We rent small automation cells to workshops, and the pick-and-place units in them wear out quickly in customers' hands.
We need a two-axis Cartesian robot to replace them, with one horizontal and one vertical axis.

1. Travel: 300 mm horizontal, 250 mm vertical.
2. Payload: 3 kg including the gripper, with its centre of mass up to 50 mm in front of the tool face.
3. Speed: 500 mm/s horizontal and at least 200 mm/s vertical. It returns to a point within 0.02 mm.
4. Duty: ten full strokes out and back a minute on each axis, 4,000 hours a year, for three years.
5. Our grippers fit four M4 threads on 46 x 35 mm and two 3 mm dowels 35 mm apart.
6. We fit the vertical motor from stock: a 100 W brake servo, 0.32 N·m rated and 0.95 N·m peak, 3,000 rpm, 0.7 kg. It has a 40 mm frame, a 30 mm pilot, four M4 on a 46 mm circle, and a shaft 8 mm across and 25 mm long. The horizontal motor comes with the unit and runs from the same type of drive.
7. It bolts to the side of a 40 x 80 mm aluminium beam, with the 80 mm face upright. We cut and drill the beam to suit.
8. At any position it stays within 850 mm long, 240 mm deep and 500 mm high, without vertical motor and gripper.
9. One person lifts it into place: at most 7.5 kg without the vertical motor.
10. It works in dry shops, where dust and chips fall on it. Greasing must not need anything taken apart.
11. Customers will run it into its ends at full speed and full motor force. It must go on working.
12. Drives, controller and 24 V supply stay in our cabinet. Plugs must not fit in the wrong place, and staff must be able to change a damaged cable without wiring terminals.
13. 200 units a year, at a price of at most €2,300 each without the vertical motor.

**Design reasoning**

**What the loads come to**

- Lifting: payload and vertical slider weigh (3 + 0.27) × 9.81 = 32 N.
- Overhang: the payload's centre lies 163 mm in front of the horizontal guide's ball rows, so it rolls that guide with 29.4 × 0.163 = 4.8 N·m. The vertical axis and its motor add about 2.4 N·m. Total: about 7 N·m.
- Moving mass on the horizontal axis: about 6.5 kg with payload and vertical motor.
- Distance: 0.6 m × 10 × 60 × 4,000 × 3 = 4,300 km horizontal, and 3,600 km vertical.

**Which body moves, and what drives it**

| Question | Taken | Loses | Why |
|---|---|---|---|
| Vertical axis | body fixed to the X slider, only its slider moves | slider fixed, body moves | a 436 mm body sweeps 436 + 250 = 686 mm; 500 allowed |
| Drive | ball screws, direct | toothed belts | on a 20 mm pulley the motor pulls 0.32 / 0.010 = 32 N, just the load's weight, so a gearbox is needed |
| X motor | in line | folded beside the body by a belt | in line, the unit is 752 mm long; 850 allowed, so the belt buys nothing |
| Chip seal | steel strip | bellows | folded bellows lengthen the body by about 50 mm at each end for the same stroke |
| Screw grade | rolled C7, preloaded nut | ground | the need is to return to a point; ground lead accuracy costs money for nothing asked |

X lies on its side against the beam. A 10 mm adapter plate carries the Z module on the X table. X is 54 mm wide and Z 44 mm, because X carries Z's weight too.

**Force on each axis**

*X:* a 12 mm screw of 10 mm lead gives 3,000 / 60 × 10 = 500 mm/s. Rated thrust is 2π × 0.32 × 0.9 / 0.010 = 181 N, and peak about 535 N. Screw and rotor act like 4.4 kg more, so 10 m/s² takes (6.5 + 4.4) × 10 = 109 N. One wide MGW9 rail with two blocks takes the 7 N·m of roll, against 80 N·m static. A second rail would have to be aligned with the first.

*Z:* a 10 mm screw of 5 mm lead gives 250 mm/s and 362 N, against 32 N. The load turns this screw backwards, so the motor's brake must hold 32 × 0.005 / 2π = 0.025 N·m. An MGN12 rail with one long block carries the slider. A jam at the tool face under peak thrust puts 1,070 N × 29 mm = 31 N·m on it, against 36 N·m static. It also rolls X's guide with 1,070 × 0.113 = 121 N·m, above its 80 N·m, so Z's drive is limited to 0.38 N·m: 430 N, which rolls it with 49 N·m.

Both screws run in a back-to-back pair of 8 x 22 x 7 bearings at the motor end. A 696 bearing floats at the other end, so heat does not strain the screw.

**Running into the ends**

The limit sensors trip 1 mm outside the stroke. X then has 8 mm before its bumper. The moving mass holds 0.5 × 6.5 × 0.5² = 0.8 J, and screw and rotor about 0.55 J more, so rated thrust stops it in 1.35 / 180 = 7.5 mm, which leaves 1 ms to react. It must brake at its 0.65 N·m limit: 1.35 / 368 = 3.7 mm, which leaves 8.6 ms; the controller's delay has to be worked out. Z has 3 mm and needs an estimated 1.5.

If the drive keeps pushing, a 5 mm polyurethane bumper of about 2 kN/mm gives an estimated 1.6 mm, or 3.2 kN. The slider's cap still stands 3.4 mm off the motor housing. One 5 mm dowel at each end takes this force into the base: 3,200 / (5 × 3.7) = 173 MPa of bearing pressure, where 6063-T6 yields at about 275, less what the screws' friction carries.

**Keeping chips out and grease going in**

A 0.1 mm stainless strip closes the slot between two side covers, held down by rubber magnets. It rises through the slider in a free arch, over two acetal rollers and under two more. Its bending stress is an estimated 375 MPa, against 550 MPa endurance. A nipple in the slider's side feeds ducts to the ball nut and every guide block.

**Pieces, materials, processes**

| Pieces | Material | Process and what it asks |
|---|---|---|
| Bases, side covers | 6063-T6 | extruded: constant section; bases then milled |
| Motor housings, end blocks, carriages, tables, slider covers, adapter | 6061-T6 | milled: open pockets, rounded corners |
| Chain tray, chain arm | 6063-T6 | sawn profile, drilled; the arm's end milled |
| Housing covers, rating plates | 5052-H32 | laser; covers bent |
| End caps | PA12 | nylon powder printing: no mould; pin eyes reamed |
| Rollers | acetal | turned |
| Bearing rings, spacers | C45 | turned |
| Strips | 301 spring steel | cut from coil |
| Strip clamps, flags | stainless 304 | laser; flags bent |
| Socket brackets, tray brackets | galvanised DX51D, S235 | laser; socket brackets bent |
| Bumpers | polyurethane (TPU) | milled from sheet |

Bought: X motor, screws and nuts with flanges cut to order, rails, bearings, couplings, sensors, chain, cordsets and fasteners. Both axes share bearings, rings, couplings and the type of sensor.

**One chain for everything on Z**

Z power with brake, encoder, sensors and an earth wire run through a 15 x 20 chain. It rolls in a 568 mm tray over the beam. At the right end of travel the loop stops about 24 mm short of the tray's end. The connectors are moulded onto their cables and do not pass through the chain, so its crossbars snap open and a cable is changed whole. Six M12 connectors on the base's bracket differ in coding or pole count. Earth studs stand on both socket brackets.

**Assembly and service**

1. Screw the rail down against one shoulder of its groove, and slide the blocks on.
2. Build housing, screw, carriage and end block as one unit, and lower it onto the base.
3. With both bearings dowelled down, tighten the nut, which floats 0.5 mm in its seat, and then the blocks.
4. Fit coupling, motor and sensors. Bolt the base down.
5. Add side covers, table, strip, end caps and slider cover.
6. Dowel the adapter to X. Build Z in the same way, with the adapter in the beam's place. Tray, chain and cables come last.

The base's screws lie under the side covers. Covers come off with the robot in place; on the sensor side the flag comes off first.

**Check against the brief**

1. Travel: met, 300 and 250 mm between the limits.
2. Payload: met for carrying, with 7 of 80 N·m on X's guide and 29.4 × 0.091 = 2.7 of 36 on Z's; see the jams below.
3. Speed: met, 500 and 250 mm/s; 500 and 200 asked. Repeatability: to be tested.
4. Duty: pace met, as about 1.3 s on X and 2.2 s on Z, out and back, fit into 6 s. Life: to be tested. The Z guide's life is estimated above 10,000 km; that of X's guide, the screws and their bearings has to be worked out.
5. Gripper face: met, four M4 on 46 x 35 mm and two 3 mm dowel holes 35 mm apart.
6. Motor flange: met, 30 mm pilot, four M4 on 46 mm, 8 mm coupling bore; coupling included.
7. Beam: met if it is as long as the 458 mm base and level with its top. A wall or taller beam needs a spacer, because tray and sockets reach behind the mounting face.
8. Size: met, 752 x 207 x 436 mm of 850 x 240 x 500.
9. Mass: 6.4 kg by estimate, 7.5 allowed; to be weighed. Aluminium bodies and the narrower Z serve it.
10. Chips: to be tested; I expect about IP30, so no fine dust or liquid. Dust is thus missed: the slider needs felt wipers on all four sides, against the side covers and the strip, but clear of the strip's clamps in a crash; their drag and wear have to be tested. Greasing: met, by one nipple on each slider, with all covers on.
11. End crashes: missed with the full payload if X hits its bumper at full speed and force. Screw and rotor act like 4.4 kg more, so the slider brakes at about (3,200 − 535) / 10.9 = 245 m/s², and the payload puts 3 × 245 × 0.091 = 67 N·m on the Z block, above its rating. X's bumpers must be softer and thicker, and brake it at well under 36 / (3 × 0.091) = 132 m/s²; their thickness has to be worked out for X's guide too, tested with 3 kg aboard and the Z slider right down, and may lengthen the base. The rest is to be tested: the two screws under X's end block see about 5 kN each for an instant.
12. Plugs: met up to the Z outlets. Cables: open at two points. The earth wire and the power cables' earth tails end in ring lugs under stud nuts, and the buyer must say if staff may undo these. The cables from the Z outlets to the stock motor are not in the model yet; its plugs have to be asked for. The M12 connectors cannot be swapped, and the cables to Z are changed whole. Three like plugs at an axis's sensors could be swapped, so the sensors have none: they come moulded onto one set of leads, which is changed whole with its M12 connector. Each lead has 5 mm to spare, and the next sensor's place, at least 65 mm on, asks an estimated 20 mm more even by the shortest way. Leads fixed in the X motor could not be changed without wiring, so it has two plugs on its body. Their noses, 14 x 6 and 8 x 12 mm, do not enter each other's seats. The motor is ordered with a key at one side of each nose, so that no plug goes in turned half round; the model leaves these keys out.
13. Price: not costed; quotes must be in before release. Rolled screws, printed caps, shared parts and bent brackets without tooling serve it; the moulded sensor sets and the X motor's plugs may raise it.

Weak spots, of which I accept only the last two:

- At peak thrust, a gripper that jams 50 mm in front of the tool face would put 1,070 × 0.079 = 85 N·m on the Z block and roll X's guide with 1,070 × 0.163 = 174 N·m, both above their ratings. Caught sideways at X's peak, it would put 535 × 0.091 = 49 N·m on the Z block. The drive settings that go out with each unit therefore limit the torque to 0.38 N·m on Z and 0.65 N·m on X. That leaves 430 × 0.079 = 34 and 368 × 0.091 = 33 N·m on the Z block, and 430 × 0.163 = 70 N·m on X's guide, 77 with the 7 it carries anyway. That is too near the 36 and 80 allowed: a screw without the assumed 10% loss puts 34 / 0.9 = 38 N·m on the Z block and 70 / 0.9 + 7 = 85 on X's guide. The limits do not hold back the swing of screw and rotor in a jam at full speed, which has to be tested. Both axes therefore need stronger guides, or Z a tool mount that gives way first. The sums for the ends keep the full peak.
- Without its brake motor, Z holds no payload, which can drop on a hand while the motor is changed. Two knurled nylon screws, M3 x 16, therefore come in the box. Before the motor is loosened, the housing's cover comes off and they go into its two screw holes, which face the screw's half of the coupling 11 mm further in. They grip it at whatever height the load stands: at 50 N each, 2 × 50 × 0.15 × 0.010 = 0.15 N·m, against the load's 0.025. The rating plate on that cover says so, but staff must do it.
- The guide blocks' shallow threads take only 2.5 mm of screw, about an M3 nut's height.
- In the Z carriage, 0.8 mm of wall is left between two table screws and the nut's seat; the nut does not press on it.

The model below has neither the felt wipers nor the softer X bumpers, nor the stronger guides or the mount, the nylon screws and the plate's warning; all must be made before release.

design.py (build123d, millimetres) builds the pieces and their assembly, and ends with product, the parts list, where each made piece names the folder of its shop programs. Its other words: bodies: what moves as one, the first standing still; joins: how the copies of a body hold; joints: a tree, each at 0 in the pose drawn; stops: copies that meet at the end of a range; loops: pins that close a linkage; couples: gears, screws, belts and cables; cables: drawn only; order: each copy with the way it comes from, and how far; show: about six seconds of the product at work; stands: false if it is held, hung or bolted down; mounted: what a wall, door or bench holds; limp: a chain's hinge; hosted: borne by the machine named in part_of; bends: pressed aside as the other moves; part_of: the larger machine; in_place: wound, tied or threaded where it sits; carries: the load of its use; yearly: how many are made in a year; spec: the ratings, loads, sizes and flows of such a product; drives: what moves each axis; tools: tool points with their payload. Part 1 of 3:

FILE: design.py
"""X-Z Cartesian robot: two strip-sealed ball-screw modules, an adapter plate and a cable chain in its tray.

A module's pieces are drawn with x along the travel, away from the motor, y across, and z up from its mounting face.
"""
import math
from collections import namedtuple
from functools import cache

from build123d import *


# ---------------------------------------------------------------- sizes that both modules share
PITCH = {2: 0.4, 2.5: 0.45, 3: 0.5, 4: 0.7, 5: 0.8}  # ISO 261 coarse threads
CLEAR = {2: 2.4, 2.5: 2.9, 3: 3.4, 4: 4.5, 5: 5.5}  # ISO 273 medium holes
SINK = 2.24  # ISO 10642 head over thread diameter
REAM_STOCK, REAM_ROOM = 0.2, 0.6  # a reamed hole is drilled this much smaller and, if blind, deeper
SLIP, PRESS = 0.02, 0.02  # play of a shaft or pilot in its seat; what a pressed dowel's hole is reamed under
SLOT_ROOM = 0.6  # the second dowel of a pair lies in a slot this much longer than wide
EDGE_BREAK = 0.3  # on cut edges, and as the lead-in of dowel holes
CAP_SEAT = {3: (6, 3.3), 4: (7.5, 4.3)}  # counterbores for ISO 4762 heads

SIDE_WALL, SIDE_BEVEL, SIDE_SCREW_X = 2, 1.5, 4.3
FLUTE_W, FLUTE_DEEP, FLUTE_DROP = 2.5, 0.5, 3.5
LIP, COVER_FOOT, COVER_HEEL = 3, 2, 1.5  # the side cover's lip, its foot, and the bevel that clears the guide blocks
RAIL_GROOVE, CREST_R = 0.5, 2.2
RAIL_ROOM = 0.3  # the rail is pushed against one shoulder of its groove, and the other stands clear
MAGNET_W, MAGNET_T = 3, 1
TONGUE_L, PASSAGE_D = 7, 16
KEY_PIN_D, KEY_PIN_L = 5, 10  # dowels that take the thrust from motor housing and end block into the base
HOUSING_GAP, TROUGH_PLAY = 0.2, 0.3  # the base's end and walls stand clear of what these dowels locate

HOUSING_L, FLANGE_T, PLATE_T, HOUSING_BEVEL = 67, 10, 11, 1
PANEL_T, PANEL_R = 1, 1
PANEL_L = HOUSING_L - FLANGE_T - PLATE_T
PANEL_X = -PLATE_T - PANEL_L / 2
WINDOW_X, WINDOW_R, WINDOW_WALL, WINDOW_UNDER = (-54, -22), 6.5, 5.5, 16  # round the coupling
FOOT_L, FOOT_T, FOOT_HOLES, FOOT_PINS = 28, 6.5, (10, 22), (8, 23)
RATING_L, RATING_W, RATING_T = 43, 22, 0.3
PILOT_D, MOTOR_PCD, MOTOR_SHAFT_D, MOTOR_SHAFT_L = 30, 46, 8, 25  # flange of a 40 mm servo motor
MOTOR_HOLE = MOTOR_PCD / 2 * math.cos(math.radians(45))
MOTOR_W, MOTOR_L, MOTOR_FLANGE, ENCODER_L = 40, 96, 5, 33
OUTLETS, OUTLET_H = (-42, -82), 10  # power and encoder outlet, from the motor's face
MOTOR_PLUG_H, MOTOR_NOSES = 6, ((14, 6), (8, 12))  # the plugs' share of that height; neither nose enters the other's seat, and a key at one side, not drawn, bars a half turn
MOTOR_PLATE, MOTOR_PLATE_AT = (30, 20), (-43, 7)

THRUST_BEARING = (8, 12.5, 22, 7)  # 708A: bore, inner ring, outside, width
IDLE_BEARING = (6, 8.9, 15, 5)  # 696
PAIR_L = 2 * THRUST_BEARING[3]
IDLE_DEPTH, IDLE_BORE = 5, 13  # the idle bearing floats in its bore
IDLE_SHOULDER_D, IDLE_SHOULDER_L = 8, 1  # a step on the screw that bears on the idle bearing's inner ring alone
RING_D, RING_PITCH, RING_NOSE, RING_L, RING_WAY = 24, 1, 4, 8, 29.5  # the nose seats before the housing's thread runs out
RING_NOSE_D, RING_RECESS, RING_KEY, RING_BORE, RING_RUNOUT = 21.6, (18, 1.5), 14, 14.5, 2
LOCKNUT_D, LOCKNUT_FLATS, LOCKNUT_L, LOCKNUT_NOSE, LOCK_SCREW_L = 17, 14, 6.5, (13, 2.5), 4  # RN8
SPACER_D, SPACER_BORE, SPACER_L = 11.5, 8.1, 6
THREAD_END, STUB_D, STUB_END = -30.2, 6, -39
COUPLING_D, HUB_L, SPIDER_L, COUPLING_X, HUB_SCREW = 20, 8, 9, -30.5, (6.3, 3)
BUMPER_D, BUMPER_LEG, BUMPER_T = 25, 4.5, 5  # Shore 98 A, about 2 kN a mm: gives 1.6 mm at full speed and peak thrust

STRIP_T = 0.1  # full hard with rounded edges, which endures 550 MPa: a pass bends it from +375 to -140 MPa
STRIP_SLACK_HOLE = 4  # at the idle end, where the slack is set before clamping
CLAMP_T, CLAMP_ROOM = 1.5, 3.5  # the end caps pass over the clamps and their screws
TABLE_GAP, NECK_GROOVE, WEB_R = 0.5, 0.6, 1.6
NOTCH_W = 6.5  # room for the guide blocks' screws
PAD_H, PAD_R, PAD_PLAY, CENTRE_PAD, PAD_START = 3.5, 2, 0.2, 12, 16.5
COVER_SCREW_X, SKIRT, COVER_BEVEL, SIDE_WINDOW = 11.5, 1.5, 0.5, (-8.5, 13.5)
CAP_GRIP, DOWEL_DEEP = 8, 6.3
PIN_D, KNURL_D, KNURL_L, ROLLER_D, ROLLER_BORE, ROLLER_PLAY = 2, 2.08, 3.2, 4, 2.1, 0.4
NIPPLE_X = -4.5
GALLERY_W, GALLERY_DEEP, GALLERY_R, DUCT_D, DUCT_LEAN, OIL_HOLE_D = 2.5, 1.5, 1.2, 2.2, 10, 1.2  # grease ways in the carriage
RIB_WALL = 0.8  # round the duct in the rib that the guide blocks' end faces seal against
NUT_FLANGE_T, NUT_FLOAT, NUT_RELIEF, SCREW_RELIEF = 8, 0.5, (10, 1.5, 4), (6, 0.8, 1.5)  # reliefs: width, depth, corner
FLAG_HOLES = (4, 8)
FLAG_W, FLAG_T, FLAG_R, FLAG_TIP = 14, 1, 1, 12  # wide enough to keep a limit dark up to the bumper
FLAG_X = sum(FLAG_HOLES) / 2
SENSOR_W, SENSOR_EAR, SENSOR_HOLE, SENSOR_Z, HOME_STEP = 10, 3, 8.5, 9, 65  # the step is too long for the first sensor's lead
SENSOR_BODY, SENSOR_BOOT_Z, SENSOR_BOOT_L = (4.5, 16.5), 7.5, 4.5  # it ends under the side cover's foot
TRIP_MARGIN = 1  # from the end of the stroke to the limit's trip point
SENSOR_SET = 2  # its oblong holes set the trip point


class Module:
    """The sizes of one linear module, and those that follow from them."""

    def __init__(m, **sizes):
        vars(m).update(sizes)
        m.channel = m.narrow - 2 * SIDE_WALL
        m.floor = m.seat + RAIL_GROOVE
        m.groove = (-m.rail[1] / 2, m.rail[1] / 2 + RAIL_ROOM)
        m.span, m.deck = m.length - m.end_plate, m.ledge - COVER_FOOT
        m.clamp_x = m.clamp_l / 2 + 0.3
        m.trough = max(m.channel, m.block[1] + 1)
        m.travel = m.stroke + 2 * (TRIP_MARGIN + m.overrun)
        m.first, m.last = (m.span - m.travel) / 2, (m.span + m.travel) / 2
        m.reach = m.first - TONGUE_L - BUMPER_T
        m.nut_x, m.nut_end = NUT_FLANGE_T - m.reach, m.nut_l - m.reach
        m.nut_port = m.nut / 2 + 2.5
        m.rib_t = m.duct + 2 * RIB_WALL
        m.rib = (m.rib_x - m.rib_t / 2, m.rib_x + m.rib_t / 2)
        m.blocks = [m.rib_x + side * (m.rib_t + m.block[0]) / 2 for side in m.block_sides]
        m.belly_end = min(m.rib[0], m.blocks[0] - m.block[0] / 2 - 0.5)
        m.rail_x = TONGUE_L + FOOT_L + 1
        m.sole_x = m.undercut - TONGUE_L + 4.5
        m.block_top = m.seat + m.block[2]
        m.belly = m.seat + m.rail[2] + 0.5
        m.shoulder, m.ridge = m.top - LIP - 1, m.top - LIP / 2
        m.notch_z = m.block_top + m.block_screw - 2.5  # all that a miniature block's shallow M3 holes take
        m.neck, m.neck_top = m.slot - 1, m.top + TABLE_GAP + NECK_GROOVE
        m.crest, m.tongue_top = m.slot - 0.4, m.top - LIP - CREST_R
        m.throat = m.strip + 1
        m.web, m.web_top = m.lift_x - ROLLER_D / 2 - 1.5, m.top + m.rise - 0.4
        m.table_l, m.table_w, m.rib_top = m.middle - 1, 2 * m.tool[1] + m.pad_w, m.pads - PAD_H
        m.pad_end = min(m.middle / 2 - 1.2, m.tool[0] + 6)
        m.cover_w, m.cover_low, m.cover_top = m.table_w + 2 * SKIRT, m.top + 0.7, m.pads - 0.5
        m.ceiling, m.vault = m.top + m.rise + 0.8, m.lift_x + 1.5
        m.lift_z, m.lay_z = m.top + m.lift - ROLLER_D / 2, m.top + STRIP_T + ROLLER_PLAY + ROLLER_D / 2
        m.roller_l = m.throat - 2 * ROLLER_PLAY
        m.grease_z, m.flag_z = m.top + m.rise / 2 + 0.5, m.top + 5.5
        m.foot_y = m.channel / 2 - 4.5
        m.plate_low = m.deck + 0.1
        m.idle_x = m.span - TONGUE_L + IDLE_DEPTH
        near, far = m.first + FLAG_X - FLAG_W / 2 + m.overrun, m.last + FLAG_X + FLAG_W / 2 - m.overrun
        m.sensors = (near, near + HOME_STEP, far)


ADAPTER_W, ADAPTER_T, ADAPTER_Z = 60, 10, (128, 350)  # the left edge, flush with the Z base
X_HEIGHT, X_START = 237, -268

# The ball nuts have the diameters of ISO 3408-2 and the lengths of the compact SDA-VZ series; the supplier cuts their flanges to order.
X = Module(
    name="X", length=458, width=54, ledge=20, narrow=37, top=47, pads=62, axis=26, housing=56,
    strip=32, end_plate=10, clamp_l=9, clamp_y=8.5,
    slider=120, middle=74, cap_tip=37, cap_drop=2.2, cap_bevel=4.5, pad_w=8, tool=(22.5, 22.5), tool_thread=5, dowel=4,
    ledge_screws=(20, 122, 224, 326, 406), ledge_y=22.5,
    stroke=300, overrun=8, pose=276,
    mounts=range(40, 441, 100), mount_y=22, mount_thread=4, base_dowels=(60, 360), undercut=5,
    seat=6, rail=(408, 18, 7), rail_pitch=30, rail_sink=4.5,  # MGW9 rail
    block=(39.3, 30, 12), block_holes=(6, 10.5), block_sides=(-1, 1), block_screw=20, oil_drop=2.1, rib_x=17.8,  # two MGW9C blocks
    screw=12, lead=10, nut=24, nut_l=29, nut_flange=(32, 25), nut_holes=(12.5, 9), nut_thread=3,
    slot=24, rise=6, lift=5, arch=9.2, lift_x=28, lay_x=49, pin=40,
    neck_x=(-18.5, 11.5), neck_y=6, neck_thread=4, grease=2, grease_y=6, duct=2.8,
)
# Z's block bears 36 N m in pitch: a jam at 1070 N puts 31 N m on it, and 3 kg at 50 mm off the table leaves over 10 000 km of life.
Z = Module(
    name="Z", length=369, width=44, ledge=19, narrow=31, top=39, pads=52, axis=23, housing=45,
    strip=25, end_plate=8, clamp_l=6.6, clamp_y=5,
    slider=90, middle=56, cap_tip=32, cap_drop=1.2, cap_bevel=2.8, pad_w=7, tool=(23, 17.5), tool_thread=4, dowel=3,
    ledge_screws=(28, 132, 236, 318), ledge_y=18.5,
    stroke=250, overrun=3, pose=78.5,
    mounts=range(37, 227, 63), mount_y=18, mount_thread=3, base_dowels=(83, 208), undercut=2,
    seat=4.7, rail=(319, 12, 8), rail_pitch=25, rail_sink=4.5,  # MGN12 rail
    block=(45.4, 27, 13), block_holes=(10, 10), block_sides=(1,), block_screw=16, oil_drop=2.5, rib_x=NIPPLE_X,  # one MGN12H block
    screw=10, lead=5, nut=19, nut_l=28, nut_flange=(26, 19.4), nut_holes=(10.3, 7), nut_thread=2.5,
    slot=16, rise=5, lift=4.5, arch=6.6, lift_x=17, lay_x=38, pin=34,
    neck_x=(-8.7, 9.3), neck_y=4, neck_thread=3, grease=1.6, grease_y=4.5, duct=2.2,
)
X_BACK, ADAPTER_X = ADAPTER_T + X.pads, X_START + X.pose
X.plane = Plane((X_START, X_BACK, X_HEIGHT), x_dir=(1, 0, 0), z_dir=(0, -1, 0))
Z.plane = Plane((0, 0, Z.length), x_dir=(0, 0, -1), z_dir=(0, -1, 0))
ADAPTER = Plane((ADAPTER_X, ADAPTER_T, X_HEIGHT), x_dir=(1, 0, 0), z_dir=(0, -1, 0)).location
ADAPTER_LOW, ADAPTER_HIGH = (z - X_HEIGHT for z in ADAPTER_Z)
ADAPTER_R, ADAPTER_COUNTER = 1, (10, 5.5)
Z_DOWEL_DEEP = 6
END_HOLES_Y, END_HOLES_Z = 22.5, (5, 14)

# ---------------------------------------------------------------- chain, tray and sockets
LINKS, LINK_PITCH, LINK_W, LINK_H, LINK_INSIDE, LINK_BAR, LINK_HEEL, LINK_BEND = 28, 23, 30, 21, 20, 13, 4.5, 36
CHAIN_Y, CHAIN_FIXED_X, CHAIN_MOVING_X = 82, -179, 52
CHAIN_END_L, CHAIN_END_H, CHAIN_END_FLOOR, CHAIN_HOLES = 30, 15, 4, (23, 5)
TIE_X, TIE_W, TIE_T, TIE_GROOVE, BUNDLE = -15, 2.5, 1, 2, (17.4, 5)  # strain relief in both end brackets and behind the Z outlets
LANES = {"sensors": (4, -6.6), "encoder": (5, -2), "earth": (3, 2.1), "power": (5, 6.2)}  # the chain's cables: diameter, place across
CABLE_BED = CHAIN_END_FLOOR - LINK_H / 2
TRAY_X, TRAY_L, TRAY_W, TRAY_H, TRAY_WALL = -247, 568, 40, 25, 3
STRAP_W, STRAP_T, STRAP_R, STRAP_HOLES = 26, 3, 2, (8, -15)  # tray brackets
STRAPS_X = (CHAIN_FIXED_X - CHAIN_HOLES[0], -10, 157)
RISER_X, CABLE_R = X_START - 6, 16  # all cables pass the mounting plane beyond the base's end, and leave its face to the beam
TRAY_Z = X_HEIGHT + X.width / 2 + STRAP_T
CHAIN_LOW, CHAIN_HIGH = TRAY_Z + TRAY_WALL + LINK_H / 2, ADAPTER_Z[1] + LINK_H / 2
ARM_W, ARM_H, ARM_L, ARM_R, ARM_GROOVE, ARM_LIP, ARM_SCREW = 20, 13, 97, 1.6, (3, 4), 1, 4
ARM_TENON, ARM_RELIEF = 14.5, 0.4  # the end that is let into the adapter seats there, and its shoulder stands clear
ARM_TENON_L = ADAPTER_T - ARM_LIP + ARM_RELIEF
ARM_X = ADAPTER_X + (ADAPTER_W - ARM_W) / 2

BRACKET_T, BRACKET_R = 2, 2
SOCKET_D, OUTLET_D, SOCKET_PLAY, SOCKET_BODY, SOCKET_REAR = 12, 14, 0.2, 15, 22  # moulded M12 connectors to IEC 61076-2
SHELF_X, SHELF_W, SHELF_DEEP, EARTH_STUDS = -305, 52, (27, 21), ((-16, 11), (19, 11))
SHELF_DROP, PANEL_DEEP, SHELF_HOLE, PANEL_STUD = 70, 83, 20, (0, 58)
BASE_SOCKETS = [(x, y) for x in (-13, 13) for y in (19, 45, 71)]
SHELF = Pos(SHELF_X, X_BACK, X_HEIGHT + X.width / 2)
ANGLE_X, ANGLE_WALLS, ANGLE_L, ANGLE_Z = (-32, 18.5), (30, 46), 72, 314  # the Z outlets' bracket: its panel and its tab for the tie
ANGLE_HOLES, Z_SOCKETS = [(7, z) for z in (-20, 25)], [(18, z) for z in (24, 0, -24)]
ANGLE_TIE, ANGLE_STUD, ANGLE_FOOT, ANGLE_TAB = 40, (-8, -12), 12, 30
ANGLE = Pos(ADAPTER_X - ADAPTER_W / 2, ADAPTER_T, ANGLE_Z)
TOOTHED = {3: (6, 0.4), 4: (8, 0.5)}  # DIN 6798 A washers, pressed flat
LUG_T, LUG_TAIL, LUG_BARREL = 0.8, 9, 7
PLUG_L, PLUG_OUTLET = 24, 16

# ---------------------------------------------------------------- features
UP, DOWN, AHEAD, BACK, LEFT, RIGHT = (0, 0, 1), (0, 0, -1), (1, 0, 0), (-1, 0, 0), (0, 1, 0), (0, -1, 0)
SIDES = (-1, 1)
CUT = Mode.SUBTRACT
STANDING = (Align.CENTER, Align.CENTER, Align.MIN)
Bore = namedtuple("Bore", "kind at way d depth thread through sink counter along", defaults=(0, True, 0, None, None))


def clearance(at, way, size, depth, sunk=False, counter=None):
    return Bore("drill", at, way, CLEAR[size], depth, sink=SINK * size * sunk, counter=counter)


def reamed(at, way, d, depth, through=True):
    return Bore("ream", at, way, d, depth, through=through, sink=d + 2 * EDGE_BREAK)


def dowel_pair(first, second):
    """The first reamed hole sets the place; the second becomes a slot with a slip fit that points at it, and sets only the angle."""
    along = tuple((Vector(second.at) - Vector(first.at)).normalized())
    return [first, second._replace(kind="slot", d=second.d + SLIP, sink=second.sink + SLIP, along=along)]


def tapped(at, way, size, depth):
    return Bore("tap", at, way, size, depth, depth)


def blind(at, way, size, thread):
    return Bore("tap", at, way, size, thread + 3 * PITCH[size], thread, False)


def about(size, middle=0):
    return middle - size / 2, middle + size / 2


def corners(x, y):
    return [(i * x, j * y) for i in SIDES for j in SIDES]


def slab(xs, ys, zs, mode=Mode.ADD):
    with Locations((sum(xs) / 2, sum(ys) / 2, sum(zs) / 2)):
        Box(*(abs(b - a) for a, b in (xs, ys, zs)), mode=mode)


def pocket(xs, ys, zs, radius):
    with BuildSketch(Plane.XY.offset(zs[0])) as outline:
        with Locations((sum(xs) / 2, sum(ys) / 2)):
            RectangleRounded(xs[1] - xs[0], ys[1] - ys[0], radius)
    extrude(outline.sketch, zs[1] - zs[0], mode=CUT)


def rod(at, way, d, length, mode=Mode.ADD):
    with Locations(Plane(at, z_dir=way)):
        Cylinder(d / 2, length, align=STANDING, mode=mode)


def funnel(at, way, mouth, d, depth=None):
    with Locations(Plane(at, z_dir=way)):
        Cone(mouth / 2, d / 2, depth or (mouth - d) / 2, align=STANDING, mode=CUT)


def bore_seat(at, way, d, depth, lead_in=0.5):
    rod(at, way, d, depth, CUT)
    funnel(at, way, d + 2 * lead_in, d)


def hexagon(across, z, height, mode=Mode.ADD):
    with BuildSketch(Plane.XY.offset(z)) as outline:
        RegularPolygon(across / 2, 6, major_radius=False)
    extrude(outline.sketch, height, mode=mode)


def dowel_slot(h):
    for width, depth, taper in ((h.d, h.depth, 0), (h.sink, EDGE_BREAK, 45)):
        with BuildSketch(Plane(h.at, x_dir=h.along, z_dir=h.way)) as outline:
            SlotCenterToCenter(SLOT_ROOM, width)
        extrude(outline.sketch, depth, taper=taper, mode=CUT)


def drill(*groups):
    for h in (h for group in groups for h in group):
        if h.kind == "slot":
            dowel_slot(h)
            continue
        rod(h.at, h.way, h.d - PITCH[h.d] if h.thread else h.d, h.depth, CUT)
        if h.thread:
            rod(h.at, h.way, h.d, h.thread, CUT)
        if h.kind == "ream" and not h.through:
            rod(h.at, h.way, h.d - REAM_STOCK, h.depth + REAM_ROOM, CUT)
        if h.sink:
            funnel(h.at, h.way, h.sink, h.d)
        if h.counter:
            rod(h.at, h.way, *h.counter, CUT)


def folded(plane, line, thickness, radius):
    """The section of a bent sheet round its middle line."""
    with BuildSketch(plane) as section:
        with BuildLine():
            FilletPolyline(*line, radius=radius + thickness / 2)
        trace(line_width=thickness)
    return section.sketch


# ---------------------------------------------------------------- a module's fixed pieces
def rail_holes(m):
    gaps = (m.rail[0] - 10) // m.rail_pitch
    return [m.rail[0] / 2 + (k - gaps / 2) * m.rail_pitch for k in range(gaps + 1)]


def base_holes(m):
    wall, sole = (m.width - m.trough) / 2, m.span + m.sole_x
    *housing_keys, end_key = (reamed((x, 0, m.seat), DOWN, KEY_PIN_D, m.seat) for x in (*(TONGUE_L + x for x in FOOT_PINS), sole))
    holes = {
        "mount": [clearance((x, s * m.mount_y, m.deck), DOWN, m.mount_thread, m.deck, counter=CAP_SEAT[m.mount_thread]) for x in m.mounts for s in SIDES],
        "dowel": dowel_pair(*(reamed((x, 0, 0), UP, m.dowel, m.seat) for x in m.base_dowels)),  # H7, for ISO 2338 pins
        "ledge": [blind((x, s * m.ledge_y, m.deck), DOWN, 3, 7) for x in m.ledge_screws for s in SIDES],
        "rail": [tapped((m.rail_x + x, 0, m.seat), DOWN, 3, m.seat) for x in rail_holes(m)],
        "foot": [tapped((TONGUE_L + x, s * m.foot_y, m.floor), DOWN, 3, m.floor) for x in FOOT_HOLES for s in SIDES],
        "key": [*dowel_pair(*housing_keys), end_key],
        "end": [clearance((sole, s * m.foot_y, 0), UP, 4, m.floor, counter=(8, 2.4)) for s in SIDES],
        "sensor": [tapped((x + s * SENSOR_HOLE, -m.width / 2, SENSOR_Z), LEFT, 3, wall) for x in m.sensors for s in SIDES],
    }
    if m is X:
        z = X_BACK - CHAIN_Y - STRAP_HOLES[1]
        holes["tray"] = [blind((x - X_START + s * STRAP_HOLES[0], m.width / 2, z), RIGHT, 3, 6.5) for x in STRAPS_X for s in SIDES]
        holes["spare"] = [blind((m.length, s * END_HOLES_Y, z), BACK, 4, 6) for z in END_HOLES_Z for s in SIDES]
    return holes


def base(m):
    with BuildPart() as p:
        with BuildSketch(Plane.YZ.offset(HOUSING_GAP)):
            with Locations((0, m.deck / 2)):
                RectangleRounded(m.width, m.deck, 0.5)
            with Locations((0, m.deck)):
                Rectangle(m.trough + TROUGH_PLAY, 2 * (m.deck - m.floor), mode=CUT)
        extrude(amount=m.length - HOUSING_GAP)
        slab((0, m.length), m.groove, (m.seat, m.floor), CUT)
        drill(*base_holes(m).values())
    return p.part


def side_cover_section(m, side):
    out, inner, toe, magnet = m.narrow / 2, m.channel / 2, m.width / 2 - 0.2, m.strip / 2
    flute = m.top - FLUTE_DROP
    left = [
        (inner, m.deck + COVER_HEEL), (inner + COVER_HEEL, m.deck), (toe, m.deck), (toe, m.ledge), (out, m.ledge),
        (out, flute - FLUTE_W), (out - FLUTE_DEEP, flute - FLUTE_W + FLUTE_DEEP),
        (out - FLUTE_DEEP, flute - FLUTE_DEEP), (out, flute), (out, m.top - SIDE_BEVEL), (out - SIDE_BEVEL, m.top),
        (magnet, m.top), (magnet, m.top - MAGNET_T), (magnet - MAGNET_W, m.top - MAGNET_T), (magnet - MAGNET_W, m.top),
        (m.slot / 2, m.top), (m.slot / 2, m.top - LIP), (inner, m.top - LIP),
    ]
    return [(side * y, z) for y, z in left][::side]


def side_cover_holes(m, side):
    return {
        "end": [clearance((x, side * m.narrow / 2, m.axis), (0, -side, 0), 2.5, SIDE_WALL) for x in (SIDE_SCREW_X, m.span - SIDE_SCREW_X)],
        "ledge": [clearance((x, side * m.ledge_y, m.deck), UP, 3, COVER_FOOT) for x in m.ledge_screws],
    }


def side_cover(m, side):
    """Has screws of its own and lies over the sunk mounting screws. It draws 10 mm sideways, and then out past the end block.

    The right one passes over the sensors, once the flag is off.
    """
    with BuildPart() as p:
        with BuildSketch(Plane.YZ.offset(m.span / 2)):
            Polygon(*side_cover_section(m, side), align=None)
        extrude(amount=m.span / 2 - 0.3, both=True)
        drill(*side_cover_holes(m, side).values())
    return p.part


def tongue(m, xs):
    """The part of a housing or end block that stands between the side covers and carries the strip's end."""
    with BuildSketch(Plane.YZ.offset(xs[0])) as section:
        with Locations((0, m.floor)):
            Rectangle(m.channel, m.top - m.floor, align=(Align.CENTER, Align.MIN))
        with Locations([(s * (m.crest + m.channel) / 2, m.top) for s in SIDES]):
            RectangleRounded(m.channel, 2 * (m.top - m.tongue_top), CREST_R, mode=CUT)
    extrude(section.sketch, xs[1] - xs[0])


def tongue_holes(m, way, bore):
    x = way * SIDE_SCREW_X
    return {
        "clamp": [blind((way * m.clamp_x, s * m.clamp_y, m.top), DOWN, 2.5, 5.2) for s in SIDES],
        "side": [tapped((x, s * m.channel / 2, m.axis), (0, -s, 0), 2.5, (m.channel - bore) / 2 + 0.3) for s in SIDES],
    }


def housing_holes(m):
    holes = {
        **tongue_holes(m, 1, PASSAGE_D),
        "foot": [clearance((TONGUE_L + x, s * m.foot_y, m.floor + FOOT_T), DOWN, 3, FOOT_T, counter=CAP_SEAT[3]) for x in FOOT_HOLES for s in SIDES],
        "key": [reamed((TONGUE_L + x, 0, m.floor + FOOT_T), DOWN, KEY_PIN_D - PRESS, FOOT_T) for x in FOOT_PINS],
        "motor": [blind((-HOUSING_L, y, m.axis + z), AHEAD, 4, 8.2) for y, z in corners(MOTOR_HOLE, MOTOR_HOLE)],
        "cover": [tapped((PANEL_X, s * (m.width / 2 - PANEL_T), m.axis - 4), (0, -s, 0), 3, WINDOW_WALL - PANEL_T) for s in SIDES],
    }
    if m is X:
        holes["shelf"] = [blind((SHELF_X - X_START + s * SHELF_HOLE, 0, 0), UP, 3, 7) for s in SIDES]
    return holes


def motor_housing(m):
    with BuildPart() as p:
        slab((-HOUSING_L, 0), about(m.width), (0, m.housing))
        chamfer(p.edges().filter_by(Axis.X).group_by(Axis.Z)[-1], HOUSING_BEVEL)
        recess = about(PANEL_L, PANEL_X)
        slab(recess, about(m.width), (m.housing - PANEL_T - PANEL_R, m.housing), CUT)
        for s in SIDES:
            slab(recess, about(2 * PANEL_T, s * m.width / 2), (0, m.housing), CUT)
        with BuildSketch(Plane.XY.offset(m.axis - WINDOW_UNDER)):
            with Locations((sum(WINDOW_X) / 2, 0)):
                RectangleRounded(WINDOW_X[1] - WINDOW_X[0], m.width - 2 * WINDOW_WALL, WINDOW_R)
        extrude(amount=m.housing, mode=CUT)
        tongue(m, (0, TONGUE_L))
        slab((TONGUE_L, TONGUE_L + FOOT_L), about(m.channel), (m.floor, m.floor + FOOT_T))
        face = (-HOUSING_L, 0, m.axis)
        bore_seat(face, AHEAD, PILOT_D, HOUSING_L + WINDOW_X[0] + WINDOW_R)
        rod(face, AHEAD, RING_WAY, HOUSING_L + WINDOW_X[1], CUT)
        rod(face, AHEAD, RING_D, HOUSING_L - PAIR_L - RING_RUNOUT, CUT)
        rod(face, AHEAD, RING_D - RING_PITCH, HOUSING_L - PAIR_L, CUT)
        funnel((-PAIR_L, 0, m.axis), AHEAD, RING_D - RING_PITCH, THRUST_BEARING[2], 0.3)
        rod(face, AHEAD, THRUST_BEARING[2], HOUSING_L, CUT)
        rod(face, AHEAD, PASSAGE_D, HOUSING_L + TONGUE_L, CUT)
        drill(*housing_holes(m).values())
    return p.part


def housing_cover_line(m):
    y, z = (m.width - PANEL_T) / 2, m.housing - PANEL_T / 2
    return [(-y, 0), (-y, z), (y, z), (y, 0)]


def housing_cover(m):
    with BuildPart() as p:
        extrude(folded(Plane.YZ, housing_cover_line(m), PANEL_T, PANEL_R), PANEL_L / 2 - 0.15, both=True)
        rod((0, -m.width / 2, housing_holes(m)["cover"][0].at[2]), LEFT, CLEAR[3], m.width, CUT)
    return p.part


def end_block_holes(m):
    return {
        **tongue_holes(m, -1, IDLE_BEARING[2]),
        "base": [blind((m.sole_x, s * m.foot_y, m.floor), UP, 4, 10.5) for s in SIDES],
        "key": [reamed((m.sole_x, 0, m.floor), UP, KEY_PIN_D - PRESS, KEY_PIN_L / 2, False)],
    }


def end_block(m):
    with BuildPart() as p:
        slab((0, m.end_plate), about(m.narrow), (m.plate_low, m.top))
        chamfer(p.edges().filter_by(Axis.X).group_by(Axis.Z)[-1], SIDE_BEVEL)
        tongue(m, (-TONGUE_L, m.end_plate))
        slab((0, m.end_plate), about(m.trough), (m.floor, m.plate_low))
        slab((-TONGUE_L, m.undercut - TONGUE_L), about(m.channel), (m.floor, m.axis - BUMPER_LEG), CUT)  # room for rail and block
        bore_seat((-TONGUE_L, 0, m.axis), AHEAD, IDLE_BEARING[2], IDLE_BORE)
        drill(*end_block_holes(m).values())
    return p.part


def strip_arch(m):
    """The strip springs in a free arch from one cap's roller, over the table's two, to the other's: foot radius, crown radius, steepest slope."""
    over = m.arch - m.lift
    crown = (m.lift_x**2 + over**2) / (2 * over) + (ROLLER_D + STRIP_T) / 2
    both = (m.lay_x**2 + m.arch**2) / (2 * m.arch)
    return both - crown, crown, math.degrees(math.asin(m.lay_x / both))


def clamps_x(m):
    return m.clamp_x, m.span - m.clamp_x


def strip_holes(m):
    return [Bore("drill", (x, s * m.clamp_y, 0), UP, d, STRIP_T) for x, d in zip(clamps_x(m), (CLEAR[2.5], STRIP_SLACK_HOLE)) for s in SIDES]


def strip(m):
    foot, crown, slope = strip_arch(m)
    with BuildPart() as p:
        with BuildSketch(Plane.XZ):
            with BuildLine():
                for face in about(STRIP_T):
                    edge = Line((0.5, STRIP_T / 2 + face), (m.pose - m.lay_x, STRIP_T / 2 + face))
                    for radius, turn in ((foot - face, slope), (crown + face, -2 * slope), (foot - face, slope)):
                        edge = JernArc(edge @ 1, edge % 1, radius, turn)
                    Line(edge @ 1, (m.span - 0.5, STRIP_T / 2 + face))
                for x in (0.5, m.span - 0.5):
                    Line((x, 0), (x, STRIP_T))
            make_face()
        extrude(amount=m.strip / 2, both=True)
        drill(strip_holes(m))
    return p.part


def strip_clamp(m):
    with BuildPart() as p:
        with BuildSketch():
            RectangleRounded(m.clamp_l, m.strip, 1)
            with Locations([(0, s * m.clamp_y) for s in SIDES]):
                Circle(CLEAR[2.5] / 2, mode=CUT)
        extrude(amount=CLAMP_T)
    return p.part


# ---------------------------------------------------------------- a module's slider, about its middle
def neck_holes(m):
    return [(x, s * m.neck_y) for x in m.neck_x for s in SIDES]


def gallery(m):
    """Grooves in the neck's top, closed by the table, that lead from the nipple's hole to the nut's duct and the guide's: (xs, ys) of each."""
    r = GALLERY_W / 2
    return [((3 - m.web - r, m.rib_x + r), (-r, r)), *((about(GALLERY_W, x), (-r, m.grease_y + r)) for x in sorted({NIPPLE_X, m.rib_x}))]


def carriage_holes(m):
    bed, feed_x, nut_z, oil_z, side = m.neck_top - GALLERY_DEEP, 3 - m.web, m.axis + m.nut_port, m.block_top - m.oil_drop, (m.channel - 1) / 2
    lean, both = math.radians(DUCT_LEAN), len(m.blocks) > 1
    return {
        "block": [clearance((b + x, y, m.notch_z), DOWN, 3, m.notch_z - m.block_top) for b in m.blocks for x, y in corners(*m.block_holes)],
        "table": [blind((x, y, m.neck_top), DOWN, m.neck_thread, m.neck_thread + 5) for x, y in neck_holes(m)],
        "nut": [blind((m.nut_x, y, m.axis + z), AHEAD, m.nut_thread, 7) for y, z in corners(*m.nut_holes)],
        "nut grease": [
            Bore("drill", (feed_x, 0, bed), DOWN, DUCT_D, bed - nut_z, through=False),
            Bore("drill", (m.nut_x, 0, nut_z), AHEAD, DUCT_D, feed_x - m.nut_x + 1.2, through=False),
        ],
        "guide grease": [
            Bore("drill", (m.rib_x, m.grease_y, m.neck_top), (0, math.sin(lean), -math.cos(lean)), m.duct, (m.neck_top - oil_z) / math.cos(lean), through=False),
            Bore("drill", (m.rib[1], 0, oil_z), BACK, OIL_HOLE_D, m.rib_t if both else m.rib_t / 2, through=both),
        ],
        "plug": [Bore("tap", (m.rib_x, side, oil_z), RIGHT, 2, side + 1, 2.7, False)],
    }


def carriage_reliefs(m):
    """Openings under the nut's seat and, where the screw runs close over the block, under its passage: box and corner radius."""
    (nut_w, nut_h, nut_r), (screw_w, screw_h, screw_r) = NUT_RELIEF, SCREW_RELIEF
    reliefs = [(((m.nut_x - nut_w, m.nut_end + 3), about(nut_w), (m.belly, m.belly + nut_h)), nut_r)]
    if m.axis - m.screw / 2 < m.block_top + 1:
        reliefs.append((((m.rib[1], m.reach + screw_w), about(screw_w), (m.block_top, m.block_top + screw_h)), screw_r))
    return reliefs


def carriage(m):
    """Carries the ball nut on the motor side of the guide blocks; its neck reaches out between the side covers.

    The nut floats in its seat until its flange is tightened, so it takes its place from the screw's bearings.
    """
    with BuildPart() as p:
        slab((m.nut_x, m.reach), about(m.channel - 1), (m.block_top, m.shoulder))
        for xs in ((m.nut_x, m.belly_end), m.rib):
            slab(xs, about(m.channel - 1), (m.belly, m.block_top))
        slab((m.nut_x, m.reach), about(m.neck), (m.shoulder, m.ridge))
        slab(about(2 * m.web), about(m.neck), (m.ridge, m.neck_top))
        with BuildSketch(Plane.XY.offset(m.notch_z)):
            for x, y, _ in (h.at for h in carriage_holes(m)["block"]):
                SlotCenterPoint((x, 2 * y), (x, y), NOTCH_W)
        extrude(amount=m.top, mode=CUT)
        for xs, ys in gallery(m):
            pocket(xs, ys, (m.neck_top - GALLERY_DEEP, m.neck_top), GALLERY_R)
        bore_seat((m.nut_x, 0, m.axis), AHEAD, m.nut + NUT_FLOAT, m.nut_end - m.nut_x + 0.5, 0.3)
        rod((m.nut_x, 0, m.axis), AHEAD, m.screw + 1, m.reach - m.nut_x, CUT)
        for box, radius in carriage_reliefs(m):
            pocket(*box, radius)
        drill(*carriage_holes(m).values())
    return p.part


def pads(m):
    """Middle and length of the six raised pads that the load is bolted to."""
    row = [(0, CENTRE_PAD), *((s * (PAD_START + m.pad_end) / 2, m.pad_end - PAD_START) for s in SIDES)]
    return [(x, s * m.tool[1], length) for x, length in row for s in SIDES]


def pad_sketch(m, play):
    with BuildSketch(Plane.XY.offset(m.rib_top)) as outline:
        for x, y, length in pads(m):
            with Locations((x, y)):
                RectangleRounded(length + 2 * play, m.pad_w + 2 * play, PAD_R + play)
    return outline.sketch


def table_holes(m):
    low, side = m.top + TABLE_GAP, m.table_w / 2
    nipple = (NIPPLE_X, side, m.grease_z)
    return {
        "tool": [Bore("tap", (x, y, m.pads), DOWN, m.tool_thread, m.pads - low, 2 * m.tool_thread) for x, y in corners(*m.tool)],
        "dowel": [reamed((0, s * m.tool[1], m.pads), DOWN, m.dowel, DOWEL_DEEP, False) for s in SIDES],  # H7, for ISO 2338 pins
        "neck": [clearance((x, y, m.web_top), DOWN, m.neck_thread, m.web_top - m.neck_top, sunk=True) for x, y in neck_holes(m)],
        "cover": [tapped((x, y, m.rib_top), DOWN, 2.5, m.rib_top - low) for x, y in corners(COVER_SCREW_X, m.tool[1])],
        "pin": [reamed((x, y, m.lift_z), (0, -y / side, 0), PIN_D, side - m.throat / 2) for x, y in corners(m.lift_x, side)],
        "flag": [blind((x, s * side, m.flag_z), (0, -s, 0), 2, 4.8) for s in SIDES for x in FLAG_HOLES],
        "grease": [
            blind(nipple, RIGHT, 3, 4.5),
            Bore("drill", nipple, RIGHT, m.grease, side - m.grease_y + 1.2, through=False),
            Bore("drill", (NIPPLE_X, m.grease_y, m.neck_top), UP, m.grease, m.grease_z - m.neck_top, through=False),
        ],
    }


def table(m):
    """Two ribs with the pads, and a web between them that passes under the lifted strip."""
    low = m.top + TABLE_GAP
    with BuildPart() as p:
        slab(about(m.table_l), about(m.table_w), (low, m.rib_top))
        extrude(pad_sketch(m, 0), PAD_H)
        slab(about(m.table_l), about(m.throat), (m.web_top, m.pads), CUT)
        with BuildSketch(Plane.XY.offset(low)):
            with Locations([(s * (m.web + m.middle / 2), 0) for s in SIDES]):
                RectangleRounded(m.middle, m.throat, WEB_R)
        extrude(amount=m.rise, mode=CUT)
        slab(about(m.table_l), about(m.neck + 0.04), (low, m.neck_top), CUT)
        drill(*table_holes(m).values())
    return p.part


def slider_cover_holes(m):
    return {
        "table": [clearance((x, y, m.cover_top), DOWN, 2.5, m.cover_top - m.rib_top, sunk=True) for x, y in corners(COVER_SCREW_X, m.tool[1])],
        "cap": [blind((s * m.middle / 2, *h.at[1:]), (-s, 0, 0), 2, 4.8) for s in SIDES for h in end_cap_holes(m)],
    }


def slider_cover(m):
    with BuildPart() as p:
        slab(about(m.middle), about(m.cover_w), (m.cover_low, m.cover_top))
        chamfer(p.edges().group_by(Axis.Z)[-1].filter_by(Axis.X), COVER_BEVEL)
        slab(about(m.middle), about(m.table_w), (m.cover_low, m.ceiling), CUT)
        slab(about(2 * m.vault), about(m.throat), (m.ceiling, m.rib_top), CUT)  # room for the strip's arch
        for s in SIDES:
            slab(about(m.middle), (s * (m.throat / 2 - PAD_PLAY), s * (m.table_w / 2 + PAD_PLAY)), (m.cover_low, m.rib_top), CUT)
            slab(SIDE_WINDOW, (s * m.table_w / 2, s * m.cover_w / 2), (m.cover_low, m.rib_top), CUT)
        extrude(pad_sketch(m, PAD_PLAY), PAD_H, mode=CUT)
        drill(*slider_cover_holes(m).values())
    return p.part


def end_cap_holes(m):
    length = (m.slider - m.middle) / 2
    return [clearance((m.slider / 2, s * (m.strip / 2 - 4), m.ceiling + 2.2), BACK, 2, length, counter=(4.3, length - CAP_GRIP)) for s in SIDES]


def end_cap(m):
    root, tip, wide, slim = m.middle / 2, m.slider / 2, m.cover_w / 2 - 0.3, m.cap_tip / 2
    with BuildPart() as p:
        with BuildSketch(Plane.XY.offset(m.cover_low)) as plan:
            with BuildLine():
                flank = RadiusArc((root, wide), (tip, slim), m.slider)
                Line((tip, slim), (tip, -slim))
                RadiusArc((tip, -slim), (root, -wide), m.slider)
                Line((root, -wide), (root, wide))
            make_face()
            fillet(plan.vertices().group_by(Axis.X)[-1], 3)
        extrude(amount=m.cover_top - m.cover_low, dir=UP)
        slope = Plane((root, 0, m.cover_top - 0.5), z_dir=(m.cap_drop - 0.5, 0, tip - root))
        split(bisect_by=slope, keep=Keep.BOTTOM)
        fillet(p.faces().sort_by(Axis.Z)[-1].edges().sort_by(Axis.X)[1:], 1)
        high, centre = m.cover_top - m.cover_low, flank.edge().arc_center
        for s in SIDES:
            with Locations((centre.X, s * centre.Y, m.cover_low)):
                Cone(m.slider - m.cap_bevel + high, m.slider - m.cap_bevel, high, align=STANDING, mode=Mode.INTERSECT)
        slab((root, tip - 2), about(m.throat), (m.cover_low, m.lay_z + ROLLER_D / 2 + 0.5), CUT)
        slab((root, tip), about(m.throat), (m.cover_low, m.top + CLAMP_ROOM), CUT)
        rod((m.lay_x, -wide, m.lay_z), LEFT, PIN_D, 2 * wide, CUT)  # both eyes print small, and are sized last with a hand reamer, H7
        drill(end_cap_holes(m))
    return p.part


def roller(m):
    with BuildPart() as p:
        Cylinder(ROLLER_D / 2, m.roller_l)
        chamfer(p.edges().filter_by(GeomType.CIRCLE), 0.2)
        Hole(ROLLER_BORE / 2)
    return p.part


def flag_line(m):
    near, far, knee = -(m.table_w + FLAG_T) / 2, -(m.width + SENSOR_W) / 2, m.top - 5
    return [(near, m.flag_z + 3), (near, knee), (far, knee + far - near), (far, FLAG_TIP)]


def flag(m):
    with BuildPart() as p:
        extrude(folded(Plane.YZ.offset(FLAG_X), flag_line(m), FLAG_T, FLAG_R), FLAG_W / 2, both=True)
        drill([clearance((x, -m.table_w / 2, m.flag_z), RIGHT, 2, FLAG_T) for x in FLAG_HOLES])
    return p.part


def make_x_base(): return base(X)
def make_z_base(): return base(Z)
def make_x_left_cover(): return side_cover(X, 1)
def make_z_left_cover(): return side_cover(Z, 1)
def make_x_right_cover(): return side_cover(X, -1)
def make_z_right_cover(): return side_cover(Z, -1)
def make_x_motor_housing(): return motor_housing(X)
def make_z_motor_housing(): return motor_housing(Z)
def make_x_housing_cover(): return housing_cover(X)
def make_z_housing_cover(): return housing_cover(Z)
def make_x_end_block(): return end_block(X)
def make_z_end_block(): return end_block(Z)
def make_x_strip(): return strip(X)
def make_z_strip(): return strip(Z)
def make_x_strip_clamp(): return strip_clamp(X)
def make_z_strip_clamp(): return strip_clamp(Z)
def make_x_carriage(): return carriage(X)
def make_z_carriage(): return carriage(Z)
def make_x_table(): return table(X)
def make_z_table(): return table(Z)
def make_x_slider_cover(): return slider_cover(X)
def make_z_slider_cover(): return slider_cover(Z)
def make_x_end_cap(): return end_cap(X)
def make_z_end_cap(): return end_cap(Z)
def make_x_roller(): return roller(X)
def make_z_roller(): return roller(Z)
def make_x_flag(): return flag(X)
def make_z_flag(): return flag(Z)


# ---------------------------------------------------------------- pieces that both modules share
def make_bearing_ring():
    """Screws into the housing, M24 x 1, by a 14 mm hexagon bit, and clamps the thrust bearings' outer rings."""
    nose = RING_NOSE_D / 2
    with BuildPart() as p:
        with BuildSketch(Plane.XZ):
            Polygon((RING_BORE / 2, 0), (nose, 0), (nose, RING_NOSE), (RING_D / 2 - 0.7, RING_NOSE), (RING_D / 2, RING_NOSE + 0.7),
                    (RING_D / 2, RING_L), (RING_BORE / 2, RING_L), align=None)
        revolve(axis=Axis.Z)
        rod((0, 0, 0), UP, *RING_RECESS, CUT)
        hexagon(RING_KEY, 0, RING_L, CUT)
    return p.part


def make_spacer():
    with BuildPart() as p:
        Cylinder(SPACER_D / 2, SPACER_L, align=STANDING)
        chamfer(p.edges().filter_by(GeomType.CIRCLE), 0.3)
        Hole(SPACER_BORE / 2)
    return p.part


def tube(outside, bore, length):
    with BuildPart() as p:
        Cylinder(outside / 2, length, align=STANDING)
        Hole(bore / 2)
    return p.part


def make_bumper():
    """A horseshoe over the screw; the guide blocks pass under its legs."""
    with BuildPart() as p:
        with BuildSketch():
            for d, mode in ((BUMPER_D, Mode.ADD), (PASSAGE_D, CUT)):
                with Locations((0, -BUMPER_D / 2)):
                    SlotCenterToCenter(BUMPER_D, d, rotation=90, mode=mode)
        extrude(amount=BUMPER_T)
        split(bisect_by=Plane.ZX.offset(-BUMPER_LEG))
    return p.part


def make_rating_plate(length=RATING_L, width=RATING_W):
    with BuildPart() as p:
        with BuildSketch():
            RectangleRounded(length, width, 1)
        extrude(amount=RATING_T)
    return p.part


# ---------------------------------------------------------------- adapter, arm, tray and brackets
def adapter_holes():
    def front(x, z):
        return x - ADAPTER_X, z - X_HEIGHT, ADAPTER_T

    return {
        "table": [clearance((x, y, ADAPTER_T), DOWN, X.tool_thread, ADAPTER_T, counter=ADAPTER_COUNTER) for x, y in corners(*X.tool)],
        "x dowel": dowel_pair(*(reamed((0, s * X.tool[1], ADAPTER_T), DOWN, X.dowel, ADAPTER_T) for s in SIDES)),
        "z dowel": [reamed(front(0, Z.length - x), DOWN, Z.dowel, Z_DOWEL_DEEP, False) for x in Z.base_dowels],
        "z base": [tapped(front(s * Z.mount_y, Z.length - x), DOWN, Z.mount_thread, ADAPTER_T) for x in Z.mounts for s in SIDES],
        "relief": [Bore("drill", front(0, z), DOWN, 4.5, 1, through=False) for x in rail_holes(Z) if (z := Z.length - Z.rail_x - x) > ADAPTER_Z[0]],
        "angle": [tapped(front(ANGLE.position.X + x, ANGLE_Z + z), DOWN, 3, ADAPTER_T) for x, z in ANGLE_HOLES],
        "arm": [blind((ARM_X - ADAPTER_X, ADAPTER_HIGH - ARM_H, ADAPTER_T - ARM_LIP - ARM_SCREW), RIGHT, 4, 8.5)],
    }


def make_adapter():
    with BuildPart() as p:
        slab(about(ADAPTER_W), (ADAPTER_LOW, ADAPTER_HIGH), (0, ADAPTER_T))
        fillet(p.edges().filter_by(Axis.Z), ADAPTER_R)
        with BuildSketch():  # the arm's seat
            with Locations((ADAPTER_W / 2, ADAPTER_HIGH)):
                RectangleRounded(2 * (ARM_TENON + ARM_R), 2 * ARM_H, ARM_R)
        extrude(amount=ADAPTER_T - ARM_LIP, mode=CUT)
        drill(*adapter_holes().values())
    return p.part


def arm_holes():
    x, y = CHAIN_MOVING_X - CHAIN_HOLES[0] - ARM_X, CHAIN_Y - ARM_LIP
    return {
        "adapter": [clearance((0, ARM_SCREW, ARM_H / 2), DOWN, 4, ARM_H)],
        "chain": [blind((x, y + s * CHAIN_HOLES[1], ARM_H / 2), DOWN, 3, 8) for s in SIDES],
    }


def make_chain_arm():
    with BuildPart() as p:
        with BuildSketch(Plane.XZ):
            RectangleRounded(ARM_W, ARM_H, ARM_R)
            with Locations([(s * ARM_W / 2, 0) for s in SIDES]):
                RectangleRounded(2 * ARM_GROOVE[0], ARM_GROOVE[1], 0.5, mode=CUT)
        extrude(amount=-ARM_L)
        slab((-ARM_W / 2, ARM_W / 2 - ARM_TENON), (0, ARM_TENON_L), about(ARM_H), CUT)
        drill(*arm_holes().values())
    return p.part


def tray_holes():
    return {
        "bracket": [clearance((x - TRAY_X, s * CHAIN_HOLES[1], TRAY_WALL), DOWN, 3, TRAY_WALL, sunk=True) for x in STRAPS_X[1:] for s in SIDES],
        "chain": [clearance((STRAPS_X[0] - TRAY_X, s * CHAIN_HOLES[1], TRAY_WALL), DOWN, 3, TRAY_WALL) for s in SIDES],
    }


def make_chain_tray():
    with BuildPart() as p:
        with BuildSketch(Plane.YZ):
            Rectangle(TRAY_W, TRAY_H, align=(Align.CENTER, Align.MIN))
            with Locations((0, TRAY_WALL)):
                Rectangle(TRAY_W - 2 * TRAY_WALL, TRAY_H, align=(Align.CENTER, Align.MIN), mode=CUT)
        extrude(amount=TRAY_L)
        drill(*tray_holes().values())
    return p.part


def tray_bracket_holes():
    return {
        "base": [clearance((s * STRAP_HOLES[0], STRAP_HOLES[1], STRAP_T), DOWN, 3, STRAP_T, sunk=True) for s in SIDES],
        "tray": [tapped((0, s * CHAIN_HOLES[1], STRAP_T), DOWN, 3, STRAP_T) for s in SIDES],
    }


def make_tray_bracket():
    with BuildPart() as p:
        with BuildSketch():
            RectangleRounded(STRAP_W, TRAY_W, STRAP_R)
        extrude(amount=STRAP_T)
        drill(*tray_bracket_holes().values())
    return p.part


SHELF_LINE = [(SHELF_DEEP[0], -BRACKET_T / 2), (BRACKET_T / 2, -BRACKET_T / 2),
              (BRACKET_T / 2, BRACKET_T / 2 - SHELF_DROP), (PANEL_DEEP, BRACKET_T / 2 - SHELF_DROP)]
ANGLE_LINE = [(ANGLE_X[1] - BRACKET_T / 2, ANGLE_WALLS[1]), (ANGLE_X[1] - BRACKET_T / 2, BRACKET_T / 2),
              (ANGLE_X[0] + BRACKET_T / 2, BRACKET_T / 2), (ANGLE_X[0] + BRACKET_T / 2, ANGLE_WALLS[0])]

def base_socket_bracket_holes():
    return {
        "earth": [clearance((x, y, 0), DOWN, 4, BRACKET_T) for x, y in EARTH_STUDS],
        "housing": [clearance((s * SHELF_HOLE, BRACKET_T, -X.width / 2), RIGHT, 3, BRACKET_T) for s in SIDES],
        "socket": [Bore("drill", (x, y, -SHELF_DROP), UP, SOCKET_D + SOCKET_PLAY, BRACKET_T) for x, y in BASE_SOCKETS],
        "bond": [clearance((*PANEL_STUD, -SHELF_DROP), UP, 4, BRACKET_T)],
    }


def make_base_socket_bracket():
    with BuildPart() as p:
        extrude(folded(Plane.YZ, SHELF_LINE, BRACKET_T, BRACKET_R), SHELF_W / 2, both=True)
        with BuildSketch():
            Polygon((-SHELF_W / 2, SHELF_DEEP[0]), (SHELF_W / 2, SHELF_DEEP[1]), (SHELF_W / 2, SHELF_DEEP[0]), align=None)
        extrude(amount=-BRACKET_T, mode=CUT)
        drill(*base_socket_bracket_holes().values())
    return p.part


def z_socket_bracket_holes():
    return {
        "adapter": [clearance((x, BRACKET_T, z), RIGHT, 3, BRACKET_T) for x, z in ANGLE_HOLES],
        "earth": [clearance((ANGLE_STUD[0], 0, ANGLE_STUD[1]), LEFT, 4, BRACKET_T)],
        "socket": [Bore("drill", (ANGLE_X[0], y, z), AHEAD, OUTLET_D + SOCKET_PLAY, BRACKET_T) for y, z in Z_SOCKETS],
        "tie": [Bore("drill", (ANGLE_X[1], ANGLE_TIE, z), BACK, 4, BRACKET_T) for z in about(BUNDLE[0] + TIE_T)],
    }


def make_z_socket_bracket():
    with BuildPart() as p:
        extrude(folded(Plane.XY, ANGLE_LINE, BRACKET_T, BRACKET_R), ANGLE_L / 2, both=True)
        for s in SIDES:
            slab((ANGLE_FOOT, ANGLE_X[1]), (0, ANGLE_WALLS[1]), (s * ANGLE_TAB / 2, s * ANGLE_L / 2), CUT)
        drill(*z_socket_bracket_holes().values())
    return p.part


# ---------------------------------------------------------------- bought units
def rail(m):
    length, width, height = m.rail
    with BuildPart() as p:
        with BuildSketch(Plane.YZ):
            Rectangle(width, height, align=(Align.CENTER, Align.MIN))
            with Locations([(s * width / 2, height - 1.7) for s in SIDES]):
                Circle(0.9, mode=CUT)
        extrude(amount=length)
        drill([clearance((x, 0, height), DOWN, 3, height, counter=(6, m.rail_sink)) for x in rail_holes(m)])
    return p.part


def guide_block_holes(m):
    return [tapped((x, y, m.block[2]), DOWN, 3, 3.3) for x, y in corners(*m.block_holes)]


def guide_block(m):
    (length, width, height), (_, rail_w, rail_h) = m.block, m.rail
    with BuildPart() as p:
        slab(about(length - 11), about(width), (rail_h - 3.5, height))
        slab(about(length), about(width - 0.6), (rail_h - 3.5, height - 0.4))
        with BuildSketch(Plane.YZ):
            Rectangle(rail_w + 0.06, rail_h + 0.3, align=(Align.CENTER, Align.MIN))
            with Locations([(s * rail_w / 2, rail_h - 1.7) for s in SIDES]):
                Circle(0.88, mode=CUT)  # the two rows of balls
        extrude(amount=length, both=True, mode=CUT)
        for s in SIDES:  # an oil hole in each end cap leads to the ball rows
            rod((s * length / 2, 0, height - m.oil_drop), (-s, 0, 0), OIL_HOLE_D, 3, CUT)
            slab(about(1, s * (length / 2 - 3)), about(rail_w - 1), (rail_h, height - m.oil_drop + 0.8), CUT)
        drill(guide_block_holes(m))
    return p.part


def ball_screw(m):
    """Along z from the fixed bearings' shoulder, with its ends machined by the supplier; two flats hold it against the locknut."""
    shoulder, clip = m.idle_x - IDLE_SHOULDER_L, m.idle_x + IDLE_BEARING[3]
    steps = [(STUB_D - SLIP, STUB_END, THREAD_END), (THRUST_BEARING[0], THREAD_END, SPACER_L),
             (m.screw, SPACER_L, shoulder), (IDLE_SHOULDER_D, shoulder, m.idle_x),
             (IDLE_BEARING[0], m.idle_x, clip), (4, clip, clip + 0.75), (IDLE_BEARING[0], clip + 0.75, clip + 2)]
    with BuildPart() as p:
        for d, start, end in steps:
            rod((0, 0, start), UP, d, end - start)
        rims = p.edges().filter_by(GeomType.CIRCLE).sort_by(Axis.Z)
        chamfer([rims[0], rims[-1]], 0.4)
        for s in SIDES:
            slab(about(2, s * m.screw / 2), about(m.screw), about(8, m.idle_x - 20), CUT)
    return p.part


def ball_nut_holes(m):
    seat = (2.5 * m.nut_thread, m.nut_thread + 0.2)
    return [clearance((-NUT_FLANGE_T, y, z), AHEAD, m.nut_thread, NUT_FLANGE_T, counter=seat) for y, z in corners(*m.nut_holes)]


def ball_nut(m):
    """Its grease port opens in the flange's seating face, on the carriage's duct."""
    with BuildPart() as p:
        with BuildSketch(Plane.YZ):
            RectangleRounded(*m.nut_flange, m.nut_flange[0] / 2 - m.nut_holes[0])
            Rectangle(14, m.nut_port + 2.2, align=(Align.CENTER, Align.MIN))
        extrude(amount=-NUT_FLANGE_T)
        rod((0, 0, 0), AHEAD, m.nut - SLIP, m.nut_l - NUT_FLANGE_T)
        chamfer(p.edges().filter_by(GeomType.CIRCLE).sort_by(Axis.X)[-1], 0.5)
        rod((-NUT_FLANGE_T, 0, 0), AHEAD, m.screw + 0.06, m.nut_l, CUT)
        rod((0, 0, m.nut_port), BACK, DUCT_D, NUT_FLANGE_T / 2 + 1, CUT)
        rod((-NUT_FLANGE_T / 2, 0, 0), UP, OIL_HOLE_D, m.nut_port, CUT)
        drill(ball_nut_holes(m))
    return p.part


def lock_thread():
    wall = (LOCKNUT_D - THRUST_BEARING[0]) / 2
    return Bore("tap", (0, LOCKNUT_D / 2, (LOCKNUT_NOSE[1] + LOCKNUT_L) / 2), RIGHT, 3, wall + 1, wall + 0.4)


def make_locknut():
    with BuildPart() as p:
        with BuildSketch(Plane.XY.offset(LOCKNUT_NOSE[1])):
            Rectangle(LOCKNUT_FLATS, LOCKNUT_FLATS, rotation=45)
            Circle(LOCKNUT_D / 2, mode=Mode.INTERSECT)
        extrude(amount=LOCKNUT_L - LOCKNUT_NOSE[1])
        rod((0, 0, 0), UP, *LOCKNUT_NOSE)
        Hole(THRUST_BEARING[0] / 2)
        drill([lock_thread()])
    return p.part


def make_x_rail(): return rail(X)
def make_z_rail(): return rail(Z)
def make_x_guide_block(): return guide_block(X)
def make_z_guide_block(): return guide_block(Z)
def make_x_ball_screw(): return ball_screw(X)
def make_z_ball_screw(): return ball_screw(Z)
def make_x_ball_nut(): return ball_nut(X)
def make_z_ball_nut(): return ball_nut(Z)
def make_inner_ring(bore, ring, outside, width): return tube(ring, bore, width)
def make_outer_ring(bore, ring, outside, width): return tube(outside, ring + 0.06, width)


def make_magnet_strip(m):
    with BuildPart() as p:
        slab(about(m.span - 1), about(MAGNET_W - 0.1, (m.strip - MAGNET_W) / 2), (m.top - MAGNET_T, m.top))
    return p.part


def claws(z, height, middles, spread, bore):
    with BuildSketch(Plane.XY.offset(z)) as outline:
        for a in middles:
            rays = [Vector(COUPLING_D, 0).rotate(Axis.Z, a + s * spread / 2) for s in SIDES]
            Polygon((0, 0), *((r.X, r.Y) for r in rays), align=None)
        Circle(bore / 2, mode=CUT)
        Circle(COUPLING_D / 2, mode=Mode.INTERSECT)
    extrude(outline.sketch, height)
